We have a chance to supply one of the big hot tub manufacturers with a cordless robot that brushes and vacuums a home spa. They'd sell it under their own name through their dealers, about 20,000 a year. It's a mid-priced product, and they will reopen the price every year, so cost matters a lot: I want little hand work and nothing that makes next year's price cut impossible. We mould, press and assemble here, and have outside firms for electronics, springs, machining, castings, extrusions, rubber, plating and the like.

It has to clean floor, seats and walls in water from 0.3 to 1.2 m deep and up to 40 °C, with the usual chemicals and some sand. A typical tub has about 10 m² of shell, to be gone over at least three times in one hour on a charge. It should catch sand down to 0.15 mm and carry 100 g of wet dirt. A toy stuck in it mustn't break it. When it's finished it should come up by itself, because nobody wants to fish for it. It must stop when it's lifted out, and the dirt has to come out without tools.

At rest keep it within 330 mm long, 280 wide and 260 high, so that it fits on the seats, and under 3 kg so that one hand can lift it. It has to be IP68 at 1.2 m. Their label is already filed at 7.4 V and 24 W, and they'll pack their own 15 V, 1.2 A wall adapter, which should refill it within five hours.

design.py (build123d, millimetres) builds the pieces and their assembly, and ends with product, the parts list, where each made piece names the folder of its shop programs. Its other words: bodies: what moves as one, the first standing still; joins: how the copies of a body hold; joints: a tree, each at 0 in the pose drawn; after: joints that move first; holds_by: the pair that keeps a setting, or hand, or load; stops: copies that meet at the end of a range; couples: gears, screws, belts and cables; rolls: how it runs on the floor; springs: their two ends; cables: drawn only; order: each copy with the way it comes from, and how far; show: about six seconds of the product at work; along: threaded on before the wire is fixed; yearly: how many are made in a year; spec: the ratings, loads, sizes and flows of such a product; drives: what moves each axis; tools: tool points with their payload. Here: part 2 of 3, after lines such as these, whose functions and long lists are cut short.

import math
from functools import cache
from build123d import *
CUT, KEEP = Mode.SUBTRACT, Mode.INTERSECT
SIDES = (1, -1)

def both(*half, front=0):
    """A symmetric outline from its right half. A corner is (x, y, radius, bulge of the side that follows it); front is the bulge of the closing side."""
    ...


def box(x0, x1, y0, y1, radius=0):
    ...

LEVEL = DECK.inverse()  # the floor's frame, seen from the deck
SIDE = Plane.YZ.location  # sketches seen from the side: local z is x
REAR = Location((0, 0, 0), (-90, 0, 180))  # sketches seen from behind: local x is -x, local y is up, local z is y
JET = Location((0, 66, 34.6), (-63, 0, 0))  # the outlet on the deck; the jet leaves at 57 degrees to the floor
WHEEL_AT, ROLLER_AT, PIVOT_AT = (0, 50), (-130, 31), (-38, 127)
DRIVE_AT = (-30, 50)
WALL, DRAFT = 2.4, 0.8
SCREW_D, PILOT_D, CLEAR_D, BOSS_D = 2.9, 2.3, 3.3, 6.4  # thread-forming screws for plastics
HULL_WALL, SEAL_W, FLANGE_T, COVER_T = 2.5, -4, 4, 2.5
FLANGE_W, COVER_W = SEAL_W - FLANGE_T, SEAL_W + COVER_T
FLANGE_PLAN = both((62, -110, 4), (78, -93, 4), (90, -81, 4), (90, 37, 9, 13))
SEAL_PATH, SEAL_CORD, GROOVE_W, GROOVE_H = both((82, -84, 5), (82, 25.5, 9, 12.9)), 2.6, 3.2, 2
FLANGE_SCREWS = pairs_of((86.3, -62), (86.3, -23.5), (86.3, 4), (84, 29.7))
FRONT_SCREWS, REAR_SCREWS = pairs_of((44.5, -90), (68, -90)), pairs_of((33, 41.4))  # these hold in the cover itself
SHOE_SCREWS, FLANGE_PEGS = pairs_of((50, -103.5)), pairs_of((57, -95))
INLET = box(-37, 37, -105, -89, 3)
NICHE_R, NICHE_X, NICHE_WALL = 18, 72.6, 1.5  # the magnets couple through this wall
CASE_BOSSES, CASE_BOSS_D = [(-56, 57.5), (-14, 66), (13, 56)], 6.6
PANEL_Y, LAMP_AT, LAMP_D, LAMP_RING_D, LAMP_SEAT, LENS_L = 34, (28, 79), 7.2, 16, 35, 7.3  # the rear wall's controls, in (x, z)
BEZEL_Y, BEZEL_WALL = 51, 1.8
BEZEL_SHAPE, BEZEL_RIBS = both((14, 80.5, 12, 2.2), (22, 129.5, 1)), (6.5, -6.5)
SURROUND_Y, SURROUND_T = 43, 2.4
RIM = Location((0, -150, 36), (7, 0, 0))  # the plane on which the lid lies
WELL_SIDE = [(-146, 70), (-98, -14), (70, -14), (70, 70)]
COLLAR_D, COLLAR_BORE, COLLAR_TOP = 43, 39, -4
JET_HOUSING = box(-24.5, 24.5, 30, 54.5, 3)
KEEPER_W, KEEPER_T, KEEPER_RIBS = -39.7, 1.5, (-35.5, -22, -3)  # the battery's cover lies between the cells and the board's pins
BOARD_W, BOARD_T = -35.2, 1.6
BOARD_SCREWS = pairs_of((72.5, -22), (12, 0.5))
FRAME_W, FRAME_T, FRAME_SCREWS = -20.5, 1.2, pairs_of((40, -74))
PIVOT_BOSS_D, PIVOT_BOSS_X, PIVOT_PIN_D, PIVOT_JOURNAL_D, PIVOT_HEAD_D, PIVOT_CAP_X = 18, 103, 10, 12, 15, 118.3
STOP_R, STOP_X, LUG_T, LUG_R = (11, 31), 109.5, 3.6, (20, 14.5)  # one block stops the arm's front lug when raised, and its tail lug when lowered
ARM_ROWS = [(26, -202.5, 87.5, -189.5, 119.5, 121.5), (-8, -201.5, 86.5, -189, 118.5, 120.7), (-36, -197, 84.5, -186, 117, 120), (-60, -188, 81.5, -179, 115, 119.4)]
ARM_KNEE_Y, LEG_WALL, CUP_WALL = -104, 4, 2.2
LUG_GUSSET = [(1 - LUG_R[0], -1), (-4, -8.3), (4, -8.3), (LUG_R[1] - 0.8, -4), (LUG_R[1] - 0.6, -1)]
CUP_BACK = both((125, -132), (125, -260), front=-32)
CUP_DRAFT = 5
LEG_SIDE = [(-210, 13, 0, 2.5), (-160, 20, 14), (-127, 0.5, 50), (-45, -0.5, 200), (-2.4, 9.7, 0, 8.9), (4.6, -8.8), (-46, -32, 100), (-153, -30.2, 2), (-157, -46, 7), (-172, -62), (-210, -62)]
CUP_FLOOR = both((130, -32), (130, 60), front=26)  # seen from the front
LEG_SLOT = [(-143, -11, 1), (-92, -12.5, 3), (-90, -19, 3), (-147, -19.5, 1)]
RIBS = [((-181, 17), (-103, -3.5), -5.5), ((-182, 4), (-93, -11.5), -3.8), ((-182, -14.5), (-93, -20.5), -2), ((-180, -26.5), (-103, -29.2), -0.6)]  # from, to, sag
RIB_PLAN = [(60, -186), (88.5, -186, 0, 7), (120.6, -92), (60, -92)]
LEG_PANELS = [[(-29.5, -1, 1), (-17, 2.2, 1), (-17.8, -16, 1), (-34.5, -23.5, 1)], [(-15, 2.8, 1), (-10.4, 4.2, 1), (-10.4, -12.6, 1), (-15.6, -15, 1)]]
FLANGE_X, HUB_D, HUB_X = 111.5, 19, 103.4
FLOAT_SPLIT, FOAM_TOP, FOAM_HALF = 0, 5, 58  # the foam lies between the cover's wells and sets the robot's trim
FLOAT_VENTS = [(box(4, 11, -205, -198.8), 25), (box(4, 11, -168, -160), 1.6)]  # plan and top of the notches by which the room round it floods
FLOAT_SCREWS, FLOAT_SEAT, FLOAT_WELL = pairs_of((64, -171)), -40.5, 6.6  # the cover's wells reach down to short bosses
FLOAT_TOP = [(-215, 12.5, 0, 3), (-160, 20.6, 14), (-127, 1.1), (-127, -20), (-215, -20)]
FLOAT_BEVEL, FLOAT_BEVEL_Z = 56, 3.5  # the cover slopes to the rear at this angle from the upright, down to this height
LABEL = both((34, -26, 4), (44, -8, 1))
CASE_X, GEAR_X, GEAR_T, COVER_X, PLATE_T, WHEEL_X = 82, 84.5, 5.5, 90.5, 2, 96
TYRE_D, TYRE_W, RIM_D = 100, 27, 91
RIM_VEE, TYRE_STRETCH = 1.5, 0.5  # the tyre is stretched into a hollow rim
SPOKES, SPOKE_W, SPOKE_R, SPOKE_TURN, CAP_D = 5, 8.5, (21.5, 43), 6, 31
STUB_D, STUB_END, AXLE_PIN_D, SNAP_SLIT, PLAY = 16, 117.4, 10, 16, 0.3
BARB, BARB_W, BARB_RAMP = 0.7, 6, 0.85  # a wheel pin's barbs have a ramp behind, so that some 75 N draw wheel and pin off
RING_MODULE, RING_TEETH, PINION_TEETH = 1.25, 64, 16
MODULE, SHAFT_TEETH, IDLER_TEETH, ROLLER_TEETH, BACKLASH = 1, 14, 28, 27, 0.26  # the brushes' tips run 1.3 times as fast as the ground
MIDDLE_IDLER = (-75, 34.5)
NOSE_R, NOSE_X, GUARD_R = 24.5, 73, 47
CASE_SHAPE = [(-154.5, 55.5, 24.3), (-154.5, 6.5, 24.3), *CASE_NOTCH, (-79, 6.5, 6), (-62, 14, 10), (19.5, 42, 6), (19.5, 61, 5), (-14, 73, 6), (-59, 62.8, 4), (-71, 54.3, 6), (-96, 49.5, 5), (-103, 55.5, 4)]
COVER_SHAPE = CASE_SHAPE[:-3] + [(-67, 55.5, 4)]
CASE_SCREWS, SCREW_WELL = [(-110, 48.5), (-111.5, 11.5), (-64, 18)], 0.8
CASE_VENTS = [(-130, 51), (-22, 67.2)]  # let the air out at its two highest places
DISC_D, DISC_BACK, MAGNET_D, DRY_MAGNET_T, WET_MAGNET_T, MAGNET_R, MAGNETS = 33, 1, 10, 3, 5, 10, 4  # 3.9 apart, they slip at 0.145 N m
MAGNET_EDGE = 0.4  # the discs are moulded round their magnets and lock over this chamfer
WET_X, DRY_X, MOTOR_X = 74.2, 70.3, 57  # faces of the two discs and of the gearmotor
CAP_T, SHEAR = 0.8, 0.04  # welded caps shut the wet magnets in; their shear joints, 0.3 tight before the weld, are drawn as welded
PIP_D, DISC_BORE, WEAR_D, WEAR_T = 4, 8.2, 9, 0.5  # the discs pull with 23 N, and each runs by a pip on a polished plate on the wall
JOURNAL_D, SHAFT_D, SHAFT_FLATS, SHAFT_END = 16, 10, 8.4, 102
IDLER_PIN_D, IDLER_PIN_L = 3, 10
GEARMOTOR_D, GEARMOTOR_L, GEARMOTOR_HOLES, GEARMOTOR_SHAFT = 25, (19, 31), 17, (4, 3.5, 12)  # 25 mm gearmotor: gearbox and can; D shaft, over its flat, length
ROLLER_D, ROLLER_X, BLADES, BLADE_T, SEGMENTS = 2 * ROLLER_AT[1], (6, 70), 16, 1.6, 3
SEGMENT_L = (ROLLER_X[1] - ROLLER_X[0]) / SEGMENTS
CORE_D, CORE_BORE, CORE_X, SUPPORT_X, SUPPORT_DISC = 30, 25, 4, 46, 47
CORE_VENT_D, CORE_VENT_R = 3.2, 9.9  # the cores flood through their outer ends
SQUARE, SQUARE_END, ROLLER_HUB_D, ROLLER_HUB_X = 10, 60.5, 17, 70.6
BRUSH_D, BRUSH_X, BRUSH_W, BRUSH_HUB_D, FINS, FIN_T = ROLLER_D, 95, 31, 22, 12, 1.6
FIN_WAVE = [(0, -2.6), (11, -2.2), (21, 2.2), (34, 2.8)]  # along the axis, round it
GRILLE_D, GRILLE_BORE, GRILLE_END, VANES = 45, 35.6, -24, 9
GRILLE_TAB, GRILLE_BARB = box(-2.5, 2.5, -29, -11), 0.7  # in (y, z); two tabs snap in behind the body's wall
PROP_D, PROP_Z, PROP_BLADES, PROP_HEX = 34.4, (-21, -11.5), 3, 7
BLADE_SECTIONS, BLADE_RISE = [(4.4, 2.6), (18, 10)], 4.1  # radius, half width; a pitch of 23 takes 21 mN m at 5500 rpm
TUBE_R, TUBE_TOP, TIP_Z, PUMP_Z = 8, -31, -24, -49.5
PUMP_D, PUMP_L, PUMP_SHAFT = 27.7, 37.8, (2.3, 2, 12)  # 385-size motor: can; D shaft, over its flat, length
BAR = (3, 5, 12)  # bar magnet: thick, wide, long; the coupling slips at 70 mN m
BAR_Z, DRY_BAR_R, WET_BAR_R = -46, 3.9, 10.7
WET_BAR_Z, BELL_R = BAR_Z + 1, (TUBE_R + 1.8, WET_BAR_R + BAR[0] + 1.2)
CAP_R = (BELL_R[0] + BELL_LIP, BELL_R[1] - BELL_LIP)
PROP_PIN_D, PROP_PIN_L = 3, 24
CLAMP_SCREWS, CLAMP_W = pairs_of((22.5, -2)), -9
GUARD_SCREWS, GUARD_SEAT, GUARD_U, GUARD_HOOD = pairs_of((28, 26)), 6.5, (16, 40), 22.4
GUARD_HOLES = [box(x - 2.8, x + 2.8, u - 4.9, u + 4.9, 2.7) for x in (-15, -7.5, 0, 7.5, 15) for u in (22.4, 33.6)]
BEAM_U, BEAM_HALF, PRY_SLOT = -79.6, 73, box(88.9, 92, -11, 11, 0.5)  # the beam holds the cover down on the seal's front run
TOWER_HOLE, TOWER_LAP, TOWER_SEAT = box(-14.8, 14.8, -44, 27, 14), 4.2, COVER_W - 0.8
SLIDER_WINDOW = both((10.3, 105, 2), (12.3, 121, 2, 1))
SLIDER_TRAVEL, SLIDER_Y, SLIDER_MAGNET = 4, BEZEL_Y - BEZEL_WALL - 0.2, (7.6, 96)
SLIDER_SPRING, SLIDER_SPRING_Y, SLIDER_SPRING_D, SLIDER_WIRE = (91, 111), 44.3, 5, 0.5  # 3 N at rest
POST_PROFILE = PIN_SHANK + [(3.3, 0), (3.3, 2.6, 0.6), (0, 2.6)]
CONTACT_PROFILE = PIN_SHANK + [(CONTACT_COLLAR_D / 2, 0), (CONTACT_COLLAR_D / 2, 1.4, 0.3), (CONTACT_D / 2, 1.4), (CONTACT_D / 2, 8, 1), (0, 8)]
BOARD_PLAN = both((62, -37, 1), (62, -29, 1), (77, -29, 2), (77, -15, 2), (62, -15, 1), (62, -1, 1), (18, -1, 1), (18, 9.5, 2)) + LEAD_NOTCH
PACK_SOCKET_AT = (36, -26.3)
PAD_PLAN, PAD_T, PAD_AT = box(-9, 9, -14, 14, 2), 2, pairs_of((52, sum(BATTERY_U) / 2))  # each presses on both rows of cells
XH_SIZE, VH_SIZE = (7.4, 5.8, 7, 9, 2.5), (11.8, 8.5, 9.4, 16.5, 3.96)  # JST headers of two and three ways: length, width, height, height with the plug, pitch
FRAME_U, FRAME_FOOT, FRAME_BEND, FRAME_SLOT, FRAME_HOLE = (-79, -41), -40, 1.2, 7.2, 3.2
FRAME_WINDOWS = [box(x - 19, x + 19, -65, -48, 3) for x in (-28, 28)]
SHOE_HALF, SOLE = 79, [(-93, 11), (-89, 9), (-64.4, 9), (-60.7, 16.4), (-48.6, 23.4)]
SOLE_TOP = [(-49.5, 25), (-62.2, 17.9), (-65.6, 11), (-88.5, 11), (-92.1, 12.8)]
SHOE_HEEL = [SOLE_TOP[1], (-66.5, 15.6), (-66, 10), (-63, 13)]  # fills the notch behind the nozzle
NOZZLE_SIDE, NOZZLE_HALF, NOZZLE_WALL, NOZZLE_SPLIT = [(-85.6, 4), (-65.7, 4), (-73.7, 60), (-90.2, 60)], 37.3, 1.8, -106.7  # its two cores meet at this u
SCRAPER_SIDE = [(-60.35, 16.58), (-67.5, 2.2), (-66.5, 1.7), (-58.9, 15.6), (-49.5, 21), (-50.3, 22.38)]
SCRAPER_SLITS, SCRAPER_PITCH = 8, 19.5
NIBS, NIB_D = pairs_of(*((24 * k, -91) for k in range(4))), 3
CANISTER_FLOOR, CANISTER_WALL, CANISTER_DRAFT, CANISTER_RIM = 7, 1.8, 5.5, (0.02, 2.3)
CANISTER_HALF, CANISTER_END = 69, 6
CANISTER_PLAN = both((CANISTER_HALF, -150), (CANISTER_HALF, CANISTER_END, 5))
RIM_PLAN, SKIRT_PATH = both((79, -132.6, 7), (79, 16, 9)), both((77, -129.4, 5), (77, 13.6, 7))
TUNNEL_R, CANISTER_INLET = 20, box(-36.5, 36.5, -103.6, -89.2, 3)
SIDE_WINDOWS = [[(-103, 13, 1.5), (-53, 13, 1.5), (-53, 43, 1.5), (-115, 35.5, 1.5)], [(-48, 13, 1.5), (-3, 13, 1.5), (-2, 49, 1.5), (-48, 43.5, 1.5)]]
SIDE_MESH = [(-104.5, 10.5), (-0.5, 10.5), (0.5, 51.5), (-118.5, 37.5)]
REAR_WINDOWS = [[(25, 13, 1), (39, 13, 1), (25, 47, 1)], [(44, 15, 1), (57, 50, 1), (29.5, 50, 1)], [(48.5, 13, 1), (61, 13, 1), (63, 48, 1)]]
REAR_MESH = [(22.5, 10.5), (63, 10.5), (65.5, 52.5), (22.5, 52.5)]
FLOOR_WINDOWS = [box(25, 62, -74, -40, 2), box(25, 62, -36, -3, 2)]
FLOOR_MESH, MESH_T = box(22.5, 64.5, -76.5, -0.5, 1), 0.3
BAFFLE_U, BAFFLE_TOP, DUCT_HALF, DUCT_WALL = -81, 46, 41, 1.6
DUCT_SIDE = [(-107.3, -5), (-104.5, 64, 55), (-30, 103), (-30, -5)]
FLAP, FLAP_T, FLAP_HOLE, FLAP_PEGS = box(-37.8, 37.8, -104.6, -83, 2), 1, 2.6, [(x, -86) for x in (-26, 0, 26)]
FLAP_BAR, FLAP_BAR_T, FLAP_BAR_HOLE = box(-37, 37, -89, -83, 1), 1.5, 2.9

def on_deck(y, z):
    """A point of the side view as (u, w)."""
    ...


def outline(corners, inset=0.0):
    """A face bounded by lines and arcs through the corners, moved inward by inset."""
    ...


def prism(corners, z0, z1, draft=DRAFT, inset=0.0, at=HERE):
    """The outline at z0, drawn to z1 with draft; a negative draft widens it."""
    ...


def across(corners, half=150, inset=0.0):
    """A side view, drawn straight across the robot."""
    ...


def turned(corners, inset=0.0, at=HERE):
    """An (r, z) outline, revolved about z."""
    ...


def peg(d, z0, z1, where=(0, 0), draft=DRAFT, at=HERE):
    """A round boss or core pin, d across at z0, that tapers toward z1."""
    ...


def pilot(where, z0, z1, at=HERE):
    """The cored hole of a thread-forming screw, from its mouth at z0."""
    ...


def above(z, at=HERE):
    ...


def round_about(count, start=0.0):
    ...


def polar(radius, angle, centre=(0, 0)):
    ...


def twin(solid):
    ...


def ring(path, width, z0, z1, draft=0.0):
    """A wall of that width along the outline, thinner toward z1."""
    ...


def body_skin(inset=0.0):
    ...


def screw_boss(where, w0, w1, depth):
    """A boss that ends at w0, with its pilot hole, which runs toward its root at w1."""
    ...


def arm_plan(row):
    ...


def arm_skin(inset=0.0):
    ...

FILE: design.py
@cache
def cup(inset=0.0):
    """The crossbar's outside, or the room in it."""
    with BuildPart() as room:
        add(arm_skin(inset))
        add(prism(CUP_BACK, 30, -65, CUP_DRAFT, inset - 2.6), mode=KEEP)
        add(prism(CUP_FLOOR, -270, -100, 0, inset, REAR), mode=KEEP)
        add(across([(-215, 40), (-100, 40), (-100, LEG_SIDE[7][1]), *LEG_SIDE[7:10], (-215, -62)], inset=inset), mode=KEEP)
    return room.part


def band(start, end, sag, width):
    """A curved strip between two points of a side view."""
    return [(start[0], start[1] + width / 2, 0, sag), (end[0], end[1] + width / 2), (end[0], end[1] - width / 2, 0, -sag), (start[0], start[1] - width / 2)]


def under_lip(grow=0.0):
    """All that lies under the top edge of the crossbar's back wall."""
    return prism(CUP_BACK, FLOAT_SPLIT, -80, -0.6, -0.05 - grow)


@cache
def make_float_arm():
    with BuildPart() as arm:
        add(arm_skin())
        ribs = [prism(band(*rib, 3), 85, 123, 0.6, at=SIDE) & prism(RIB_PLAN, 26, -40, 2) for rib in RIBS]
        add([rib for one in ribs for rib in twin(one.solid())])
        add(across(LEG_SIDE), mode=KEEP)
        add(prism(CUP_FLOOR, -270, 50, 0, 0, REAR), mode=KEEP)
        back = prism(CUP_BACK, 30, -65, CUP_DRAFT, -2.6)
        ledge = across(LEG_SIDE).cut(Pos(0, 0, 2.6) * across(LEG_SIDE)) & prism(box(FLANGE_X, 130, -135, -26), -50, 0, 0)
        add(arm_skin(LEG_WALL).cut(back, ledge, ledge.mirror(Plane.YZ)), mode=CUT)
        add(cup(CUP_WALL), mode=CUT)
        add(arm_skin(CUP_WALL) & prism(CUP_BACK, FLOAT_SPLIT, 30, 0, -5), mode=CUT)
        # the legs' insides lean the other way under the crossbar's lip and under the hubs
        add((prism(arm_plan(ARM_ROWS[1]), FLOAT_SPLIT, -34, -0.6, LEG_WALL - 0.4) & under_lip()).cut(back), mode=CUT)
        add(twin(prism(box(100, 116.4, -HUB_D / 2 - 0.1, 15), 0, -30, -1)), mode=CUT)
        add(twin(peg(HUB_D, HUB_X, 118, draft=0, at=SIDE)))
        add(twin(prism(box(HUB_X, STOP_X, -LUG_R[0], LUG_R[1], 0.5), -LUG_T / 2, LUG_T / 2, 0)))
        add(twin((prism(box(HUB_X - 1, HUB_X + 3.4, -30, 30), 0, -10, 0.6) & across(LUG_GUSSET)).solid()))
        add([prism(box(-HUB_X, HUB_X, -30, 30), 0, z, -0.6) for z in (12, -12)], mode=CUT)
        add(twin(prism(LEG_SLOT, 124, 98, at=SIDE)), mode=CUT)
        add([pocket.cut(arm_skin(1.6)) for panel in LEG_PANELS for pocket in twin(prism(panel, 115, 124, -2, at=SIDE))], mode=CUT)
        add(prism(LABEL, -190, -210, -10, at=REAR).cut(arm_skin(0.6)), mode=CUT)
        add(twin(peg(PIVOT_JOURNAL_D + 0.4, HUB_X - 1, 124, draft=-0.5, at=SIDE)) + twin(peg(PIVOT_HEAD_D + 0.8, 118, 124, draft=-2, at=SIDE)), mode=CUT)
        for where in FLOAT_SCREWS:
            add(screw_boss(where, FLOAT_SEAT, -60, 9) & cup(1))
    return arm.part


@cache
def float_skin(inset=0.0):
    with BuildPart() as skin:
        add(across(FLOAT_TOP, inset=inset))
        add(prism(CUP_BACK, -25, 30, 8, inset - 3.5), mode=KEEP)
        lean = math.radians(FLOAT_BEVEL)
        add(prism(CUP_BACK, -3, 23, FLOAT_BEVEL, inset / math.cos(lean) - (FLOAT_BEVEL_Z + 3) * math.tan(lean)), mode=KEEP)
    return skin.part


def float_well(where, grow=0.0):
    """A screw's well in the cover; its mouth is flared."""
    r, floor = FLOAT_WELL / 2 + grow, FLOAT_SEAT + 2 - min(grow * 2, 2)
    return turned([(0, floor), (r, floor), (r + 0.6, FOAM_TOP + 1), (r + 4, 30), (0, 30)], at=Pos(*where))


@cache
def make_float_cover():
    with BuildPart() as cover:
        add(float_skin())
        add(float_skin(CUP_WALL), mode=CUT)
        add(arm_skin(CUP_WALL + 0.2) & above(FLOAT_SPLIT + 0.1), mode=KEEP)
        add(prism(CUP_BACK, -5, 30, 0, -1), mode=KEEP)
        add([notch for plan, top in FLOAT_VENTS for notch in twin(prism(plan, FLOAT_SPLIT, top))], mode=CUT)
        add([float_well(where, 1.6).cut(above(0).cut(float_skin(1))) for where in FLOAT_SCREWS])
        add([hole for where in FLOAT_SCREWS for hole in (float_well(where), peg(CLEAR_D, FLOAT_SEAT - 1, FLOAT_SEAT + 3, where, 0))], mode=CUT)
    return cover.part


@cache
def make_float_foam():
    with BuildPart() as foam:
        add(cup(CUP_WALL + 0.3))
        add(above(FOAM_TOP), mode=CUT)
        add(prism(CUP_BACK, FLOAT_SPLIT - 1, 20, 42, CUP_WALL + 0.6).fuse(prism(box(-150, 150, -250, -100), FLOAT_SPLIT - 1, -70, 0)), mode=KEEP)
        add(prism(box(-FOAM_HALF, FOAM_HALF, -250, -100), FOAM_TOP + 1, -65, 0.6), mode=KEEP)
    return foam.part


def gear_face(module, count, thin=BACKLASH / 2, tip=0.9, root=1.25, turn=0.0):
    """Involute teeth of 20 degrees, one of them at the angle turn."""
    pitch, angle = module * count / 2, math.radians(20)
    base, top, foot = pitch * math.cos(angle), pitch + tip * module, pitch - root * module
    involute = lambda a: math.tan(a) - a
    half = lambda r: math.degrees((math.pi * module / 2 - thin) / (2 * pitch) + involute(angle) - involute(math.acos(min(base / r, 1))))
    start = foot if foot > base - 0.2 else base
    edges, step = [], 360 / count
    for k in range(count):
        at = lambda r, side, k=k: polar(r, turn + k * step + side * half(r))
        for side in SIDES:
            edges.append(Edge.make_three_point_arc(at(start, side), at((start + top) / 2, side), at(top, side)))
            if start > foot:
                edges.append(Edge.make_line(at(foot, side), at(start, side)))
        edges += [Edge.make_line(at(top, -1), at(top, 1)), Edge.make_line(at(foot, 1), at(foot, -1, k + 1))]
    return Face(Wire(edges))


def gear(module, count, z0, z1, draft=0.0):
    foot, lean = Pos(0, 0, z0) * gear_face(module, count), (z1 - z0) * math.tan(math.radians(draft))
    if not draft:
        return Solid.extrude(foot, (0, 0, z1 - z0))
    top = Pos(0, 0, z1) * gear_face(module, count, BACKLASH / 2 + 2 * lean, 0.9 - lean / module, 1.25 + lean / module)
    return Solid.make_loft([foot.outer_wire(), top.outer_wire()], ruled=True)


def between(a, b, reach_a, reach_b):
    """The lower of the two places that lie so far from a and from b."""
    span = math.dist(a, b)
    swing = math.degrees(math.acos((reach_a**2 + span**2 - reach_b**2) / (2 * reach_a * span)))
    return polar(reach_a, math.degrees(math.atan2(b[1] - a[1], b[0] - a[0])) + swing, a)


def gear_train():
    """Place and turn of each gear from the drive shaft to the roller."""
    counts = [SHAFT_TEETH, IDLER_TEETH, IDLER_TEETH, IDLER_TEETH, ROLLER_TEETH]
    reach = [MODULE * (a + b) / 2 for a, b in zip(counts, counts[1:])]
    places = [DRIVE_AT, between(DRIVE_AT, MIDDLE_IDLER, *reach[:2]), MIDDLE_IDLER, between(MIDDLE_IDLER, ROLLER_AT, *reach[2:]), ROLLER_AT]
    turns = [0.0]
    for a, b, driver, driven in zip(places, places[1:], counts, counts[1:]):
        line = math.degrees(math.atan2(b[1] - a[1], b[0] - a[0]))
        turns.append(math.remainder(line + 180 + 180 / driven - (turns[-1] - line) * driver / driven, 360 / driven))
    return list(zip(places, turns))


def on_side(side, where, station, turn=0.0):
    """The place of a round piece on the right (1) or left (-1) side, with its z pointing outward."""
    return Plane((side * station, *where), (0, side, 0), (side, 0, 0)).location * Rot(0, 0, turn if side > 0 else 180 - turn)


def spoke_pocket(grow=0.0):
    near, far = SPOKE_R
    wide = {r: 180 / SPOKES - math.degrees(math.asin(SPOKE_W / 2 / r)) for r in SPOKE_R}
    rise = lambda r: r * (1 - math.cos(math.radians(wide[r])))
    corners = [(*polar(far, -wide[far]), 2, rise(far)), (*polar(far, wide[far]), 2), (*polar(near, wide[near]), 2, -rise(near)), (*polar(near, -wide[near]), 2)]
    return prism(corners, TYRE_W, TYRE_W - 3.2 - grow, 18, -grow - 0.2)


@cache
def make_wheel():
    face, web = TYRE_W - 0.5, TYRE_W - 5.2
    with BuildPart() as wheel:
        add(turned([(0, 0), (RIM_D / 2, 0), (RIM_D / 2, 1.2), (RIM_D / 2 - RIM_VEE, TYRE_W / 2), (RIM_D / 2 - 0.05, face, 0.6), (0, face)]))
        mouth = gear_face(RING_MODULE, RING_TEETH, -BACKLASH, 1.25, 0.72)
        floor = gear_face(RING_MODULE, RING_TEETH, 0.42 - BACKLASH, 1.05, 0.92)
        add(Solid.make_loft([mouth.outer_wire(), Pos(0, 0, web) * floor.outer_wire()], ruled=True), mode=CUT)
        turns = round_about(SPOKES, SPOKE_TURN)
        add(turned([(18.2, web - 1), (38, web - 1), (37.8, face - 2.2), (18.4, face - 2.2)]).cut(*(turn * spoke_pocket(2) for turn in turns)), mode=CUT)
        add([turn * spoke_pocket() for turn in turns], mode=CUT)
        add(peg(STUB_D + 5.6, web + 1, -3))
        add([peg(STUB_D + PLAY, -3, STUB_END + PLAY - WHEEL_X, draft=0.5), peg(AXLE_PIN_D + 1.8, 0, face, draft=0), peg(CAP_D + 0.7, face, face - 2.6)], mode=CUT)
    return wheel.part


@cache
def make_tyre():
    bore = RIM_D / 2 - TYRE_STRETCH
    with BuildPart() as tyre:
        with BuildSketch(Plane.XZ):
            add(outline([(bore, 0), (TYRE_D / 2 - 0.4, 0, 1.2, 0.4), (TYRE_D / 2 - 0.4, TYRE_W, 1.2), (bore, TYRE_W), (bore - RIM_VEE, TYRE_W / 2)]))
        revolve(axis=Axis.Z)
    return tyre.part

def snap_pin(head_d, shank_d, grip, ramp=0.0, journal=None):
    """A headed pin whose split end snaps in at the depth grip; it has a journal under its head, or else a dished head."""
    r, tip = shank_d / 2, -grip - 3.5
    with BuildPart() as pin:
        with BuildSketch(Plane.XZ):
            add(outline([(0, tip), (r - 0.6, tip), (r, tip + 1.1), (r, 0), (head_d / 2, 0), (head_d / 2 - 0.1, 2.6, 0.6), (0, 2.6)]))
        revolve(axis=Axis.Z)
        # the barbs are narrow, and stand across the slit
        add(turned([(0, tip), (r - 0.6, tip), (r + BARB, tip + 2.4), (r + BARB, -grip - ramp), (r, -grip), (r, 1 - grip), (0, 1 - grip)]) & prism(box(-8, 8, -BARB_W / 2, BARB_W / 2), -grip, tip))
        if journal:
            add(peg(journal[0], 0, -journal[1], draft=0))
        else:
            add(turned([(0, 2.2), (4, 2.2), (5, 1.8), (8.5, 2.7), (0, 2.7)]), mode=CUT)
        add([peg(shank_d - 3.4, tip, 0.3, draft=0.6), prism(box(-1.3, 1.3, -8, 8), tip, tip + SNAP_SLIT)], mode=CUT)
    return pin.part


@cache
def make_wheel_pin():
    return snap_pin(CAP_D, AXLE_PIN_D, TYRE_W - 2.7, BARB_RAMP)


@cache
def make_pivot_cap():
    return snap_pin(PIVOT_HEAD_D, PIVOT_PIN_D, PIVOT_CAP_X - PIVOT_BOSS_X + 3.3, journal=(PIVOT_JOURNAL_D, PIVOT_CAP_X - PIVOT_BOSS_X))


@cache
def make_gear_case():
    floor, side = CASE_X + PLATE_T, dict(at=SIDE)
    idlers = [where for where, _ in gear_train()[1:4]]
    with BuildPart() as case:
        add([prism(CASE_SHAPE, CASE_X, COVER_X, **side), peg(2 * NOSE_R - 0.6, CASE_X, NOSE_X, ROLLER_AT, **side)])
        add([prism(CASE_SHAPE, floor, COVER_X + 1, -DRAFT, 2, **side), peg(2 * NOSE_R - 4.6, NOSE_X, CASE_X, ROLLER_AT, **side)], mode=CUT)
        add([peg(ROLLER_HUB_D + 4.8, CASE_X + 1, NOSE_X, ROLLER_AT, **side), peg(ROLLER_HUB_D + 4, CASE_X + 1, GEAR_X - 0.2, ROLLER_AT, **side)])
        add([peg(STUB_D + 0.2, floor, STUB_END, WHEEL_AT, 0.5, SIDE), *(peg(BOSS_D + 0.6, floor, COVER_X, where, **side) for where in CASE_SCREWS)])
        add([peg(CASE_BOSS_D + 4, floor, COVER_X, where, **side) for where in CASE_BOSSES] + [peg(7, floor, GEAR_X - 0.2, where, **side) for where in idlers])
        add([peg(ROLLER_HUB_D + PLAY, GEAR_X, NOSE_X - 1, ROLLER_AT, -0.5, SIDE), peg(JOURNAL_D + PLAY, CASE_X - 1, floor + 1, DRIVE_AT, 0, SIDE)], mode=CUT)
        add([peg(AXLE_PIN_D + 2.2, CASE_X, WHEEL_X, WHEEL_AT, 0.6, SIDE), peg(AXLE_PIN_D + 0.2, WHEEL_X - 1, STUB_END + 1, WHEEL_AT, -0.5, SIDE)], mode=CUT)
        add([peg(CASE_BOSS_D + 0.5, CASE_X, COVER_X + 1, where, **side) for where in CASE_BOSSES] + [peg(2.5, CASE_X - 1, floor + 1, where, 0, SIDE) for where in CASE_VENTS], mode=CUT)
        add([pilot(where, COVER_X, CASE_X, SIDE) for where in CASE_SCREWS] + [peg(IDLER_PIN_D + 0.04, CASE_X - 1, COVER_X, where, 0, SIDE) for where in idlers], mode=CUT)
    return case.part


@cache
def make_gear_case_left():
    return mirror(make_gear_case(), Plane.YZ)


@cache
def make_gear_cover():
    face, brim = COVER_X + PLATE_T, WHEEL_X - 0.7
    with BuildPart() as cover:
        add(prism(COVER_SHAPE, COVER_X, face, inset=0.1, at=SIDE))
        # a dished guard closes the wheel's ring of teeth
        add(turned([(0, COVER_X), (GUARD_R - 4.5, COVER_X), (GUARD_R, brim - 0.8), (GUARD_R, brim), (0, brim)], at=SIDE * Pos(*WHEEL_AT)))
        add(prism(COVER_SHAPE, COVER_X, brim, inset=0.1, at=SIDE) & peg(2 * GUARD_R, COVER_X, brim, WHEEL_AT, 0, SIDE))
        add(turned([(0, face), (GUARD_R - 5, face), (GUARD_R - 2.2, brim), (0, brim)], at=SIDE * Pos(*WHEEL_AT)), mode=CUT)
        add(peg(SHAFT_D + 4.6, face, WHEEL_X - 0.3, DRIVE_AT, at=SIDE))
        holes = [(SHAFT_D + PLAY, DRIVE_AT), (ROLLER_HUB_D + PLAY, ROLLER_AT), (STUB_D + 0.4, WHEEL_AT), *((CLEAR_D, where) for where in CASE_SCREWS + CASE_BOSSES)]
        add([peg(d, COVER_X, WHEEL_X, where, -0.5, SIDE) for d, where in holes], mode=CUT)
        add([peg(6.2, face - SCREW_WELL, face + 1, where, -3, SIDE) for where in CASE_SCREWS], mode=CUT)
        add([peg(IDLER_PIN_D + 0.04, COVER_X, COVER_X + 1.1, where, 0, SIDE) for where, _ in gear_train()[1:4]], mode=CUT)
    return cover.part


@cache
def make_gear_cover_left():
    return mirror(make_gear_cover(), Plane.YZ)


def magnet_rooms(depth):
    """The magnets of a disc whose face lies at z = 0, and which reach to that z."""
    return [Pos(*polar(MAGNET_R, k * 360 / MAGNETS), min(depth, 0)) * make_round(MAGNET_D, abs(depth), edge=MAGNET_EDGE) for k in range(MAGNETS)]


@cache
def make_drive_shaft():
    """Wet magnet disc, journal, small gear and the pinion's flats in one."""
    z, back = lambda station: station - WET_X, WET_MAGNET_T + DISC_BACK
    with BuildPart() as shaft:
        add(peg(DISC_D, 0, back))
        add(peg(JOURNAL_D + 0.15, back, z(GEAR_X), draft=0.6))
        add(gear(MODULE, SHAFT_TEETH, z(GEAR_X), z(GEAR_X + GEAR_T), 0.7))
        add(peg(SHAFT_D + 0.05, z(GEAR_X + GEAR_T), z(SHAFT_END), draft=0.5))
        add([prism(box(-8, 8, s * SHAFT_FLATS / 2, s * 8), z(WHEEL_X), z(SHAFT_END) + 1, -0.5) for s in SIDES], mode=CUT)
        add([peg(DISC_BORE, 0, z(GEAR_X) - 1), peg(6.4, back, z(SHAFT_END) - 8.5), pilot((0, 0), z(SHAFT_END), 15), *magnet_rooms(WET_MAGNET_T)], mode=CUT)
        hollow = turned([(6.2, 0), (DISC_D / 2 - 1.5, 0), (DISC_D / 2 - 1.6, back - 2), (6.3, back - 2)])
        add(hollow.cut(*(peg(MAGNET_D + 2.2, 0, back, polar(MAGNET_R, k * 360 / MAGNETS), -DRAFT) for k in range(MAGNETS))), mode=CUT)
    return shaft.part


@cache
def make_thrust_pad():
    """The cap of a wet disc, welded to it at rim and hub."""
    depth, r = GEAR_X - 1 - WET_X, (DISC_D - SHEAR) / 2
    with BuildPart() as pad:
        with BuildSketch(Plane.XZ):
            add(outline([(0, -CAP_T), (r + 0.95, -CAP_T), (r + 0.9, 2), (r + 0.02, 2), (r, 0), (0, 0)]))
        revolve(axis=Axis.Z)
        add([peg(DISC_BORE + SHEAR, 0, depth), peg(PIP_D, -CAP_T, NICHE_X + WEAR_T + 0.03 - WET_X, draft=20)])
        add(peg(DISC_BORE - 3, depth, 1), mode=CUT)
    return pad.part


@cache
def make_wear_plate():
    return make_round(WEAR_D, WEAR_T)


def d_hole(shaft, z0, z1, tight):
    """The seat of a motor's D shaft, so much smaller than the shaft."""
    d, flat, _ = shaft
    with BuildPart() as hole:
        with BuildSketch(Plane.XY.offset(z0)):
            Circle((d - tight) / 2)
            with Locations((0, flat - d / 2 - tight / 4)):
                Rectangle(d, d, align=(Align.CENTER, Align.MIN), mode=CUT)
        extrude(amount=z1 - z0)
    return hole.part


@cache
def make_dry_disc():
    with BuildPart() as disc:
        add([peg(DISC_D, 0, -DRY_MAGNET_T - DISC_BACK), peg(9, -DRY_MAGNET_T, -9), peg(PIP_D, 0, NICHE_X - NICHE_WALL - WEAR_T - 0.03 - DRY_X, draft=20)])
        add(magnet_rooms(-DRY_MAGNET_T), mode=CUT)
        add(d_hole(GEARMOTOR_SHAFT, -9, -0.8, -0.08), mode=CUT)  # slides on the gearmotor's 4 mm D shaft
    return disc.part


@cache
def make_pinion():
    depth = SHAFT_END - WHEEL_X
    with BuildPart() as pinion:
        add(gear(RING_MODULE, PINION_TEETH, 0, depth + 2))
        add(peg(SHAFT_D + 0.05, 0, depth, draft=0.5) & prism(box(-8, 8, -SHAFT_FLATS / 2 - 0.03, SHAFT_FLATS / 2 + 0.03), 0, depth, 0.5), mode=CUT)
        add(peg(CLEAR_D, 0, depth + 2, draft=0), mode=CUT)
    return pinion.part


def webbed_gear(count, hub_r):
    with BuildPart() as wheel:
        add(gear(MODULE, count, 0, GEAR_T))
        rim_r = MODULE * count / 2 - 3.4
        add([turned([(hub_r, z0), (rim_r, z0), (rim_r - 0.2, z1), (hub_r + 0.2, z1)]) for z0, z1 in ((0, GEAR_T / 2 - 1), (GEAR_T, GEAR_T / 2 + 1))], mode=CUT)
    return wheel.part


@cache
def make_idler():
    with BuildPart() as idler:
        add(webbed_gear(IDLER_TEETH, 3.7))
        Cylinder(IDLER_PIN_D / 2 + 0.1, 3 * GEAR_T, mode=CUT)
    return idler.part


def square_shaft(z0, z1, station, play=0.0):
    """The side brush's square shaft between z0 and z1 of a piece whose z = 0 lies at that station."""
    half = SQUARE / 2 + play
    return prism(box(-half, half, -half, half, 1), BRUSH_X - station, z0, 0.5) & prism(box(-9, 9, -9, 9), z0, z1, 0)


@cache
def make_roller_gear():
    with BuildPart() as wheel:
        add(gear(MODULE, ROLLER_TEETH, 0, GEAR_T))
        add([peg(ROLLER_HUB_D, 0, ROLLER_HUB_X - GEAR_X, draft=0.5), peg(ROLLER_HUB_D, GEAR_T, BRUSH_X - GEAR_X, draft=0.5)])
        add(square_shaft(-15, BRUSH_X - GEAR_X, GEAR_X, 0.04), mode=CUT)
        add(turned([(ROLLER_HUB_D / 2, GEAR_T), (ROLLER_HUB_D / 2 + 2.1, GEAR_T), (ROLLER_HUB_D / 2 + 2, 1.8), (ROLLER_HUB_D / 2 + 0.05, 1.8)]), mode=CUT)
    return wheel.part


def splines(r, z0, z1, grow=0.0):
    return [turn * prism(box(r - 1.5, r + 1.1, -1.1, 1.1), z0, z1, 0.5, -grow) for turn in round_about(4, 45)]


@cache
def make_roller_core():
    z, end = lambda station: station - CORE_X, ROLLER_X[1] + 0.5
    with BuildPart() as core:
        add([peg(CORE_D + 6, 0, z(ROLLER_X[0])), peg(CORE_D, 0, z(end), draft=0.65), *splines(CORE_D / 2, 1, z(end), 0.5)])
        add(peg(CORE_BORE, 0, z(end) - 2.4, draft=0.55), mode=CUT)
        add([prism(box(-7, 7, -7, 7, 3), z(end) - 1, z(SQUARE_END) - 2.2), peg(BOSS_D, z(SQUARE_END), z(SQUARE_END) - 12)])
        add([square_shaft(z(SQUARE_END), z(end), CORE_X, 0.04), pilot((0, 0), z(SQUARE_END), z(SQUARE_END) - 13)], mode=CUT)
        add([turn * peg(CORE_VENT_D, z(end) - 3, z(end) + 1, (CORE_VENT_R, 0), 0) for turn in round_about(4)], mode=CUT)
    return core.part


@cache
def make_roller_brush():
    """One of a roller half's segments; it tapers both ways from its web."""
    half, sleeve, drum = SEGMENT_L / 2, CORE_D / 2 + 2.6, ROLLER_D / 2 - 5.5
    with BuildPart() as brush:
        add([peg(2 * sleeve, 0, half), peg(2 * drum - 1, 0, 1, draft=0)])
        add(turned([(drum - 1.9, 0), (drum, 0), (drum - 0.1, half - 0.5), (drum - 1.8, half - 0.5)]))
        add([turn * prism(box(sleeve - 1, ROLLER_D / 2, -BLADE_T / 2, BLADE_T / 2), 0, half - 0.5, 0.6) for turn in round_about(BLADES)])
        add([peg(CORE_D - 1.6, 0, half, draft=-0.55), *splines(CORE_D / 2, half, 0, 0.55)], mode=CUT)
        mirror(about=Plane.XY)
    return brush.part


@cache
def make_roller_support():
    with BuildPart() as support:
        add(peg(SUPPORT_DISC, -1.5, 1.5))
        for s in SIDES:
            add([peg(CORE_BORE - PLAY + 0.08, 0, s * SUPPORT_X, draft=0.55), peg(CORE_BORE + 3, 0, s * (CORE_X - PLAY))])
            add(peg(CORE_BORE - 4.8, s * SUPPORT_X, s, draft=0.55), mode=CUT)
    return support.part


@cache
def make_brush_core():
    tip, top = SQUARE_END - BRUSH_X, BRUSH_W - 5
    with BuildPart() as core:
        add([peg(BRUSH_HUB_D + 8, 0, 1.6), peg(BRUSH_HUB_D, 0, top, draft=0.6), *splines(BRUSH_HUB_D / 2, 1, 16)])
        add(peg(BRUSH_HUB_D - 4.6, top, 2.4), mode=CUT)
        add([peg(11, 2, top + 2), square_shaft(tip, 0, BRUSH_X)])
        add([peg(7, top + 2, tip + 2.5, draft=0.55), peg(CLEAR_D, tip, tip + 3, draft=0)], mode=CUT)
    return core.part


def fin_wave(shift):
    (z0, t0), (z1, t1), (z2, t2), (z3, t3) = FIN_WAVE
    return [(z0, t0 + shift), (z1, t1 + shift, 16 - shift), (z2, t2 + shift, 16 + shift), (z3, t3 + shift)]


def radial(corners, r0, r1):
    """An outline in (along the axis, round it), drawn outward along x."""
    return prism(corners, -r1, -r0, 0, at=Plane((0, 0, 0), (0, 0, 1), (-1, 0, 0)).location)


@cache
def make_side_brush():
    r, sleeve = BRUSH_D / 2, BRUSH_HUB_D / 2 + 3
    with BuildPart() as brush:
        fin = radial(fin_wave(FIN_T / 2) + fin_wave(-FIN_T / 2)[::-1], sleeve - 2.5, r + 1)
        fin &= turned([(0, 1.6), (r, 1.6), (r, BRUSH_W, 1), (r - 8, BRUSH_W - 1, 6), (sleeve + 1, BRUSH_W - 9.5, 6), (0, BRUSH_W - 11)])
        add([peg(2 * sleeve, 1.6, BRUSH_W - 9, draft=1), *(turn * fin.solid() for turn in round_about(FINS, 3))])
        add([peg(BRUSH_HUB_D - 0.5, 0, BRUSH_W, draft=0.6), *splines(BRUSH_HUB_D / 2, 1, 16.5, 0.05)], mode=CUT)
    return brush.part


@cache
def make_side_brush_left():
    return mirror(make_side_brush(), Plane.XZ)


def bar_places(radius, z):
    return [turn * Pos(radius + BAR[0] / 2, 0, z) for turn in round_about(MAGNETS)]


@cache
def tower(inset=0.0):
    """The outside of the motor's tower: thin tube of the coupling, then the motor's room."""
    can = PUMP_D / 2 + 2.5
    shape = [(0, TIP_Z), (3.6, TIP_Z), (3.75, TUBE_TOP), (TUBE_R + 1.05, TUBE_TOP), (TUBE_R + 1.25, PUMP_Z + 2.4), (can, PUMP_Z + 2.4), (can + 0.9, -135), (0, -135)]
    return turned([(max(r - inset, 0), z - inset) for r, z in shape], at=JET)


@cache
def make_hull_cover():
    with BuildPart() as cover:
        add([prism(FLANGE_PLAN, SEAL_W, COVER_W, 0, 0.1), prism(JET_HOUSING, SEAL_W, COVER_W, 0)])  # its tongue is the floor of the jet's housing
        add([prism(box(x - 0.8, x + 0.8, BEAM_U, 20), SEAL_W, SEAL_W - 7) for x, _ in FRONT_SCREWS])
        add([peg(BOSS_D - 0.2, COVER_W, GUARD_SEAT, where) for where in GUARD_SCREWS + REAR_SCREWS + FRONT_SCREWS])
        add(twin((ring(SEAL_PATH, 1.6, COVER_W, 4.5, 0.6) & prism(box(16, 75, 15, 50), COVER_W, 5)).solid()))  # stiffens the long spans over the seal
        add([prism(box(-BEAM_HALF, BEAM_HALF, BEAM_U - 1, BEAM_U + 1), root, tip, 0.6) for root, tip in ((COVER_W, GUARD_SEAT - 0.5), (SEAL_W, SEAL_W - 10))])
        add([prism(box(x - 1, x + 1, u + 2, BEAM_U), COVER_W, GUARD_SEAT - 0.5, 0.6) for x, u in FRONT_SCREWS])
        add([boss for where in CLAMP_SCREWS for boss in (peg(BOSS_D, COVER_W, 2, where), peg(BOSS_D, SEAL_W, CLAMP_W + 0.2, where))])
        # the tower's flange is welded into a rebate, by a shear joint at its edge
        add(prism(TOWER_HOLE, COVER_W, TOWER_SEAT + 2, 0, -TOWER_LAP - 1.6))
        add([prism(TOWER_HOLE, SEAL_W, COVER_W, 0), prism(TOWER_HOLE, TOWER_SEAT, TOWER_SEAT + 2, 0, SHEAR - TOWER_LAP)], mode=CUT)
        add([peg(PILOT_D, GUARD_SEAT + 1, COVER_W - 1, where, 0) for where in GUARD_SCREWS] + [peg(PILOT_D, CLAMP_W, 0.3, where, 0) for where in CLAMP_SCREWS], mode=CUT)
        add([pilot(where, SEAL_W, GUARD_SEAT) for where in REAR_SCREWS + FRONT_SCREWS], mode=CUT)
        add([peg(CLEAR_D, SEAL_W, COVER_W, where, 0) for where in FLANGE_SCREWS + SHOE_SCREWS + FLANGE_PEGS], mode=CUT)
        add([prism(INLET, SEAL_W, COVER_W, 0), *twin(prism(PRY_SLOT, SEAL_W, COVER_W, 0))], mode=CUT)
    return cover.part


@cache
def make_motor_tower():
    with BuildPart() as pod:
        add([tower() & above(TOWER_SEAT), prism(TOWER_HOLE, TOWER_SEAT, TOWER_SEAT + 2.2, 1, -TOWER_LAP)])
        add(turned([(0, TUBE_TOP - 1.5), (TUBE_R - 0.15, TUBE_TOP - 1.5), (TUBE_R, PUMP_Z), (PUMP_D / 2 + 0.13, PUMP_Z), (PUMP_D / 2 + 1.05, -135), (0, -135)], at=JET), mode=CUT)
        add(prism(both((1, -PUMP_D / 2 - 1.5), (0.4, -PUMP_D / 2)), PUMP_Z, PUMP_Z - 30, 0, at=JET))  # the rib against which the motor is clamped
        add(peg(PROP_PIN_D + 0.17, TIP_Z, TUBE_TOP, draft=0.56, at=JET), mode=CUT)
    return pod.part


@cache
def make_main_seal():
    path = outline(SEAL_PATH).outer_wire()
    with BuildPart() as seal:
        with BuildSketch(Plane(path @ 0, z_dir=path % 0)):
            Circle(SEAL_CORD / 2)
        sweep(path=path)
    return seal.part


@cache
def make_motor_clamp():
    tail = PUMP_Z - PUMP_L
    with BuildPart() as clamp:
        add(peg(PUMP_D + 4.6, tail + 19, tail - 2.3, draft=0, at=JET))
        add(prism(box(-27, 27, -7.5, 3.5, 3), CLAMP_W, CLAMP_W - 2.4))
        add([above(CLAMP_W), peg(PUMP_D - 0.04, 0, tail - 0.05, draft=0, at=JET), peg(11, tail, tail - 5, draft=0, at=JET)], mode=CUT)
        add([peg(CLEAR_D, CLAMP_W, CLAMP_W - 3, where, 0) for where in CLAMP_SCREWS], mode=CUT)
    return clamp.part


@cache
def guard_skin(inset=0.0):
    r = GUARD_HOOD
    return prism([(-r - 1.5, 45), (r + 1.5, 45), (r, -r, r - 0.5), (-r, -r, r - 0.5)], 0, -90, 0, inset, JET)


@cache
def make_intake_guard():
    with BuildPart() as guard:
        add([guard_skin(), *(prism(box(*sorted((x * 0.7, x * 1.15)), u - 4.5, u + 4.5, 2), GUARD_SEAT, GUARD_SEAT + 2.2) for x, u in GUARD_SCREWS)])
        add(guard_skin(1.8), mode=CUT)
        add(prism(box(-40, 40, *GUARD_U), GUARD_SEAT, 60), mode=KEEP)
        add([prism(hole, 30, 60, -0.6).fuse(prism(hole, 30, 0, 0.6)) for hole in GUARD_HOLES], mode=CUT)
        add([peg(CLEAR_D, 0, 12, where, 0) for where in GUARD_SCREWS], mode=CUT)
    return guard.part


@cache
def make_dry_rotor():
    low, top = PUMP_Z + 2.6, BAR_Z + BAR[2]
    with BuildPart() as rotor:
        add([peg(2 * TUBE_R - 1.2, low, BAR_Z), peg(2 * DRY_BAR_R + 3.2, BAR_Z, top, draft=0.5)])
        add([place * prism(box(-BAR[0] / 2 - 0.02, 3, -BAR[1] / 2 - 0.04, BAR[1] / 2 + 0.04), 0, BAR[2] + 1, -0.5) for place in bar_places(DRY_BAR_R, BAR_Z)], mode=CUT)
        add(d_hole(PUMP_SHAFT, low, top, 0.02), mode=CUT)
    return rotor.part


def hexagon(flats):
    return [polar(flats / math.sqrt(3), 60 * k) for k in range(6)]


def bell_hollows(depth, grow=0.0):
    """The pockets between the bell's magnets."""
    (inner, outer), z = BELL_R, WET_BAR_Z
    hollow = turned([(inner + 1.3 - grow, z), (outer - 1.3 + grow, z), (outer - 1.3 + grow - depth / 40, z + depth), (inner + 1.3 - grow + depth / 60, z + depth)])
    return hollow.cut(*(place * prism(box(-4, 4, -BAR[1] / 2, BAR[1] / 2), -1, BAR[2] + 1, -DRAFT, -1.3) for place in bar_places(WET_BAR_R, z)))


@cache
def make_wet_bell():
    inner, outer = BELL_R
    with BuildPart() as bell:
        with BuildSketch(Plane.XZ):
            add(outline([(0, TIP_Z + 0.5), (4.3, TIP_Z + 0.5), (inner - 0.2, TUBE_TOP + 1), (inner, BAR_Z), (outer, BAR_Z), (outer - 0.13, TUBE_TOP - 0.6, 2), (5.5, PROP_Z[0]), (0, PROP_Z[0])]))
            add(outline(box(*CAP_R, BAR_Z, WET_BAR_Z)), mode=CUT)
        revolve(axis=Axis.Z)
        add(bell_hollows(BAR[2] - 0.5), mode=CUT)
        add(prism(hexagon(PROP_HEX), PROP_Z[0], PROP_Z[1] + 0.5, 0.5))
        flutes = [turn * prism(box(0, 2.2, -0.75, 0.75, 0.4), TIP_Z, PROP_Z[1] + 0.5, 0.6) for turn in round_about(3, 60)]  # let water flush the bearing
        add([peg(PROP_PIN_D + 0.12, TIP_Z, PROP_Z[1] + 0.5, draft=0), *flutes, *(place * make_bar_magnet() for place in bar_places(WET_BAR_R, WET_BAR_Z))], mode=CUT)
    return bell.part


@cache
def make_bell_cap():
    """The ring that is welded between the lips of the bell's rim; its tongues stand in the pockets."""
    with BuildPart() as cap:
        with BuildSketch(Plane.XZ):
            add(outline(box(CAP_R[0] - SHEAR / 2, CAP_R[1] + SHEAR / 2, BAR_Z, WET_BAR_Z)))
        revolve(axis=Axis.Z)
        add(bell_hollows(1.2, SHEAR / 2))
    return cap.part


def blade(section):
    """A twisted solid from the hub outward; section gives its corners in (across, z) from the half width."""
    return Solid.make_loft([Wire.make_polygon([(r, y, z) for y, z in section(half)]) for r, half in BLADE_SECTIONS], ruled=True)


@cache
def make_propeller():
    low, top = PROP_Z
    with BuildPart() as propeller:
        section = [(-1, -0.3), (-0.3, -0.6), (1, -0.3), (1, 0.3), (-0.3, 0.9), (-1, 0.3)]  # along the chord, off it
        vane = blade(lambda half: [(along * half, (low + top + along * BLADE_RISE) / 2 + off) for along, off in section]) & peg(PROP_D, low, top, draft=0)
        add([peg(11.2, low, top, draft=0.7), *(turn * vane.solid() for turn in round_about(PROP_BLADES))])
        add(prism(hexagon(PROP_HEX - 0.06), low, top, 0.5), mode=CUT)
    return propeller.part


@cache
def make_jet_grille():
    r, bore, seat = GRILLE_D / 2, GRILLE_BORE / 2, COLLAR_BORE / 2 - 0.05
    with BuildPart() as grille:
        with BuildSketch(Plane.XZ):
            add(outline([(bore + 1.6, 0), (r - 0.3, 0, 1), (r, COLLAR_TOP), (seat, COLLAR_TOP), (seat - 0.28, GRILLE_END), (bore + 0.3, GRILLE_END), (bore, -2.6)]))
        revolve(axis=Axis.Z)
        (half, tip), (_, root) = GRILLE_TAB[1][:2], GRILLE_TAB[2][:2]
        plan, foot = prism(box(-30, 30, -half, half), root, tip, 0.6), seat - 0.28
        tab = turned([(bore + 0.29, GRILLE_END + 0.5), (foot, GRILLE_END + 0.5), (foot - 0.07, tip), (bore + 0.36, tip)])
        barb = turned([(foot - 0.3, -20), (foot + GRILLE_BARB, -20), (foot + GRILLE_BARB, tip + 3), (foot - 0.3, tip + 0.3)]) & JET.inverse() * body_skin(WALL + 0.15)
        add(prism(box(-30, 30, -half - 1.2, half + 1.2), root, tip, -0.6).cut(plan), mode=CUT)
        add([tab & plan, barb & plan])
        add([turn * prism(box(2, bore + 0.7, -0.7, 0.7), -2.6, PROP_Z[1] + 1, 0.6) for turn in round_about(VANES, 90)])
        add(turned([(0, 0.5, 0, 0.9), (3.6, -2.6), (3.5, PROP_Z[1] + 1), (0, PROP_Z[1] + 1)]))
        add(peg(PROP_PIN_D + 0.2, PROP_Z[1], -2.5, draft=0.6), mode=CUT)
    return grille.part


@cache
def bezel_skin(inset=0.0):
    return prism(BEZEL_SHAPE, SURROUND_Y - 2 * inset, BEZEL_Y - inset, 3, inset - 0.1)


@cache
def make_bezel():
    inside = BEZEL_Y - BEZEL_WALL
    with BuildPart() as bezel:
        add(bezel_skin())
        add([prism(box(x - 0.7, x + 0.7, 79, 82.5), SURROUND_Y, BEZEL_Y - 2) for x in BEZEL_RIBS])
        add(bezel_skin(BEZEL_WALL), mode=CUT)
        add([prism(box(x - 0.6, x + 0.6, 99, 119), inside + 0.5, inside - 4) for x in (14.4, -14.4)])  # guides of the slider
        add(prism(box(-3, 3, SLIDER_SPRING[0] - 1.6, SLIDER_SPRING[0]), inside + 0.5, SLIDER_SPRING_Y - 2.6, 0.5, -0.04))
        add(prism(SLIDER_WINDOW, inside - 0.1, BEZEL_Y + 1, -2), mode=CUT)
        add(prism(box(-30, 30, 121.5, 140), SURROUND_Y - 1, 48, 2), mode=CUT)  # it laps over the flange
    return bezel.part


@cache
def make_slider():
    face, back, front = SLIDER_Y, SLIDER_Y - 1.8, PANEL_Y + 1.1
    with BuildPart() as slider:
        add(prism(both((13.5, 100.5, 1), (13.5, 121.4, 1)), back, face, 0))
        add(prism(box(-SLIDER_MAGNET[0] - 4.2, -SLIDER_MAGNET[0] + 4.2, SLIDER_MAGNET[1] - 4.2, 102, 4), back, face, 0))
        for z0, z1, high, half in ((105.05 + SLIDER_TRAVEL, 111.6, 2.4, 8.6), (113.2, 116, 3, 9.2), (117.6, 120.9, 4, 9.6)):  # thumb ridges; the outer two are its stops
            add(prism(box(-half, half, z0, z1, 1), face, face + high, 3))
        add([prism(box(x - 0.8, x + 0.8, 104, 112.6), back, front) for x in (12, -12)])
        add([prism(box(x - 0.6, x + 0.6, 101, 112), back, SLIDER_SPRING_Y - 2.4) for x in (3.3, -3.3)] + [prism(box(-3.9, 3.9, SLIDER_SPRING[1], SLIDER_SPRING[1] + 1.6), back, SLIDER_SPRING_Y - 2.4, 0.5, -0.03)])
        where = (-SLIDER_MAGNET[0], SLIDER_MAGNET[1])
        add(peg(8.4, back, front, where, 0.5))
        add([peg(6.06, front, front + 3, where, 0), peg(5.2, face, front + 4.4, where)], mode=CUT)
    return slider.part


@cache
def make_lens():
    with BuildPart() as lens:
        with BuildSketch(Plane.XZ):
            add(outline([(0, 1.6, 0, 0.2), (LAMP_D / 2 + 0.4, 0.8), (LAMP_D / 2 + 0.5, 0), (LAMP_D / 2 + 0.02, 0), (LAMP_D / 2 - 0.05, -LENS_L), (2.58, -LENS_L), (2.52, -0.3, 1.2), (0, 0.6)]))
        revolve(axis=Axis.Z)
    return lens.part


@cache
def make_sensor_post():
    with BuildPart() as post:
        with BuildSketch(Plane.XZ):
            add(outline(POST_PROFILE))
        revolve(axis=Axis.Z)
    return post.part


@cache
def make_charge_contact():
    with BuildPart() as contact:
        with BuildSketch(Plane.XZ):
            add(outline(CONTACT_PROFILE))
        revolve(axis=Axis.Z)
    return contact.part


def motor_holes():
    u, _ = on_deck(*DRIVE_AT)
    return [u + s * GEARMOTOR_HOLES / 2 for s in SIDES]


@cache
def make_motor_frame():
    (u, w), r = on_deck(*DRIVE_AT), FRAME_SLOT / 2
    inner = both((MOTOR_X, FRAME_FOOT - 1), (MOTOR_X, FRAME_W, FRAME_BEND))
    outer = both((MOTOR_X + FRAME_T, FRAME_FOOT), (MOTOR_X + FRAME_T, FRAME_W + FRAME_T, FRAME_BEND + FRAME_T))
    with BuildPart() as frame:
        add(prism(outer, *FRAME_U, 0, at=REAR))
        add(prism(inner, -90, 0, 0, at=REAR), mode=CUT)
        add(across(box(u - r, u + r, FRAME_FOOT - 2 * r, w + r, r - 0.01)), mode=CUT)  # takes the gearmotors' 7 mm bosses
        add([peg(FRAME_HOLE, -70, 70, (hole, w), 0, SIDE) for hole in motor_holes()], mode=CUT)
        add([peg(CLEAR_D, FRAME_W - 1, 0, where, 0) for where in FRAME_SCREWS] + [prism(window, FRAME_W - 1, 0, 0) for window in FRAME_WINDOWS], mode=CUT)
    return frame.part

@cache
def make_board():
    with BuildPart() as board:
        with BuildSketch():
            add(outline(BOARD_PLAN))
            with Locations(*BOARD_SCREWS):
                Circle(1.6, mode=CUT)
            with Locations(PACK_SOCKET_AT), GridLocations(VH_SIZE[-1], 0, 3, 1):
                Circle(0.85, mode=CUT)
        extrude(amount=BOARD_T)
    return board.part


@cache
def make_battery_cover():
    """It holds the pack down, and carries the board on bosses and ribs."""
    top = KEEPER_W + KEEPER_T
    with BuildPart() as cover:
        add([prism(box(-78, 78, u - 0.6, u + 0.6), top, BOARD_W) for u in KEEPER_RIBS] + [peg(BOSS_D, top, BOARD_W, where) for where in BOARD_SCREWS])
        add(prism(BOARD_PLAN, top, BOARD_W, 0), mode=KEEP)
        add(prism(BOARD_PLAN, KEEPER_W, top, 0))
        add([peg(CLEAR_D, KEEPER_W, BOARD_W, where, 0.5) for where in BOARD_SCREWS], mode=CUT)
    return cover.part


@cache
def make_battery_pad():
    with BuildPart() as pad:
        with BuildSketch():
            add(outline(PAD_PLAN))
        extrude(amount=PAD_T)
    return pad.part


def nozzle_cores():
    """The nozzle's bore from below and from above."""
    top = NOZZLE_SPLIT + (-60 - FLANGE_W) * math.tan(math.radians(0.6))
    return prism(box(-NOZZLE_HALF, NOZZLE_HALF, -135, NOZZLE_SPLIT), -60, FLANGE_W, 0.6), prism(box(-NOZZLE_HALF, NOZZLE_HALF, top - 0.01, -80), FLANGE_W, -60, 0.6)


def over_sole(lift=0.0):
    return LEVEL * Pos(0, 0, lift) * across([*SOLE, (SOLE[-1][0], 70), (SOLE[0][0], 70)])


@cache
def make_inlet_shoe():
    half = NOZZLE_HALF + NOZZLE_WALL - 0.3
    with BuildPart() as shoe:
        add(LEVEL * across(SOLE + SOLE_TOP, SHOE_HALF))
        nozzle = prism(box(-half, half, -140, -70), FLANGE_W, -60, -0.6) & LEVEL * across(NOZZLE_SIDE, inset=-NOZZLE_WALL)
        heel = prism(box(-half, half, NOZZLE_SPLIT, -98), FLANGE_W, -60, -0.6) & LEVEL * across(SHOE_HEEL)
        add([part & over_sole(1) for part in (nozzle, heel, *(peg(9.8, FLANGE_W, -60, where, -0.6) for where in SHOE_SCREWS))])
        add([core & LEVEL * across(NOZZLE_SIDE) for core in nozzle_cores()], mode=CUT)
        add([hole for where in SHOE_SCREWS for hole in (peg(6.4, FLANGE_W - 2.2, -60, where, -0.6), peg(CLEAR_D, FLANGE_W - 3, 0, where, 0))], mode=CUT)
        add([peg(NIB_D + 0.1, -52, -44, where, 0) for where in NIBS], mode=CUT)
    return shoe.part


@cache
def make_scraper():
    _, seat = on_deck(*SCRAPER_SIDE[0])
    nib = [(0, -0.5), (NIB_D / 2, -0.5), (NIB_D / 2, 2.1), (NIB_D / 2 + 0.5, 2.1), (NIB_D / 2 - 0.5, 4.6), (0, 4.6)]
    with BuildPart() as scraper:
        add(LEVEL * across(SCRAPER_SIDE, SHOE_HALF - 1))
        add([turned(nib, at=Pos(*where, seat)) for where in NIBS])
        slits = [(k - (SCRAPER_SLITS - 1) / 2) * SCRAPER_PITCH for k in range(SCRAPER_SLITS)]
        add([prism(box(x - 0.55, x + 0.55, -120, -101), -62, -45, 0) for x in slits], mode=CUT)
    return scraper.part


@cache
def canister_skin(inset=0.0):
    with BuildPart() as skin:
        add(prism(CANISTER_PLAN, CANISTER_FLOOR + inset, 70, -CANISTER_DRAFT, inset * 0.9))
        add(across(WELL_SIDE, inset=inset + 1.1) + above(60), mode=KEEP)
        add(peg(2 * (TUNNEL_R + inset), -30, -125, draft=0, at=JET), mode=CUT)
    return skin.part


def side_wall(side):
    """The inner face of the canister's side wall; on it, local x is u and local y runs up the wall."""
    foot = Pos(side * (CANISTER_HALF - CANISTER_WALL * 0.9), 0, CANISTER_FLOOR + CANISTER_WALL)
    return foot * Rot(0, side * CANISTER_DRAFT, 0) * Pos(-MESH_T * (side > 0), 0, -CANISTER_FLOOR - CANISTER_WALL) * SIDE


def rear_wall(side):
    foot = Pos(0, CANISTER_END - CANISTER_WALL * 0.9, CANISTER_FLOOR + CANISTER_WALL) * Rot(-CANISTER_DRAFT, 0, 0) * Pos(0, -MESH_T * (side < 0), -CANISTER_FLOOR - CANISTER_WALL)
    return foot * (Plane.XZ.location if side > 0 else REAR)


@cache
def make_canister_frame():
    floor = CANISTER_FLOOR + CANISTER_WALL
    with BuildPart() as frame:
        add(canister_skin())
        add(prism(RIM_PLAN, 30, 65, 0) & above(CANISTER_RIM[0], RIM))
        add([above(CANISTER_RIM[1], RIM), canister_skin(CANISTER_WALL)], mode=CUT)
        add([cutter for window in SIDE_WINDOWS for cutter in twin(prism(window, 60, 90, 0, at=SIDE))], mode=CUT)
        add([cutter for window in REAR_WINDOWS for cutter in twin(prism(window, 2, 20, 0, at=REAR))], mode=CUT)
        add([cutter for window in FLOOR_WINDOWS for cutter in twin(prism(window, 0, floor + 1, 0))] + [prism(CANISTER_INLET, 0, floor + 1, 0)], mode=CUT)
        add(prism(box(-DUCT_HALF + DUCT_WALL, DUCT_HALF - DUCT_WALL, BAFFLE_U - 1, BAFFLE_U + 1), floor, BAFFLE_TOP, 0.6))
        add([peg(3, floor, floor + 3, where, 3) for where in FLAP_PEGS])
    return frame.part


def sheet_piece(corners, thickness):
    with BuildPart() as piece:
        with BuildSketch():
            add(outline(corners))
        extrude(amount=thickness, dir=(0, 0, 1))
    return piece.part


@cache
def make_side_mesh():
    return sheet_piece(SIDE_MESH, MESH_T)


@cache
def make_rear_mesh():
    return sheet_piece(REAR_MESH, MESH_T)


@cache
def make_floor_mesh():
    return sheet_piece(FLOOR_MESH, MESH_T)


@cache
def make_inlet_flap():
    with BuildPart() as flap:
        add(sheet_piece(FLAP, FLAP_T))
        with Locations(*FLAP_PEGS):
            Cylinder(FLAP_HOLE / 2, 4 * FLAP_T, mode=CUT)
    return flap.part


@cache
def make_flap_bar():
    with BuildPart() as bar:
        add(sheet_piece(FLAP_BAR, FLAP_BAR_T))
        with Locations(*FLAP_PEGS):
            Cylinder(FLAP_BAR_HOLE / 2, 4 * FLAP_BAR_T, mode=CUT)
    return bar.part


@cache
def duct_skin(inset=0.0):
    with BuildPart() as skin:
        add(across(DUCT_SIDE, inset=inset))
        add(prism(box(-DUCT_HALF, DUCT_HALF, -30, 130), -20, -120, DRAFT, inset - 0.9, REAR), mode=KEEP)
    return skin.part
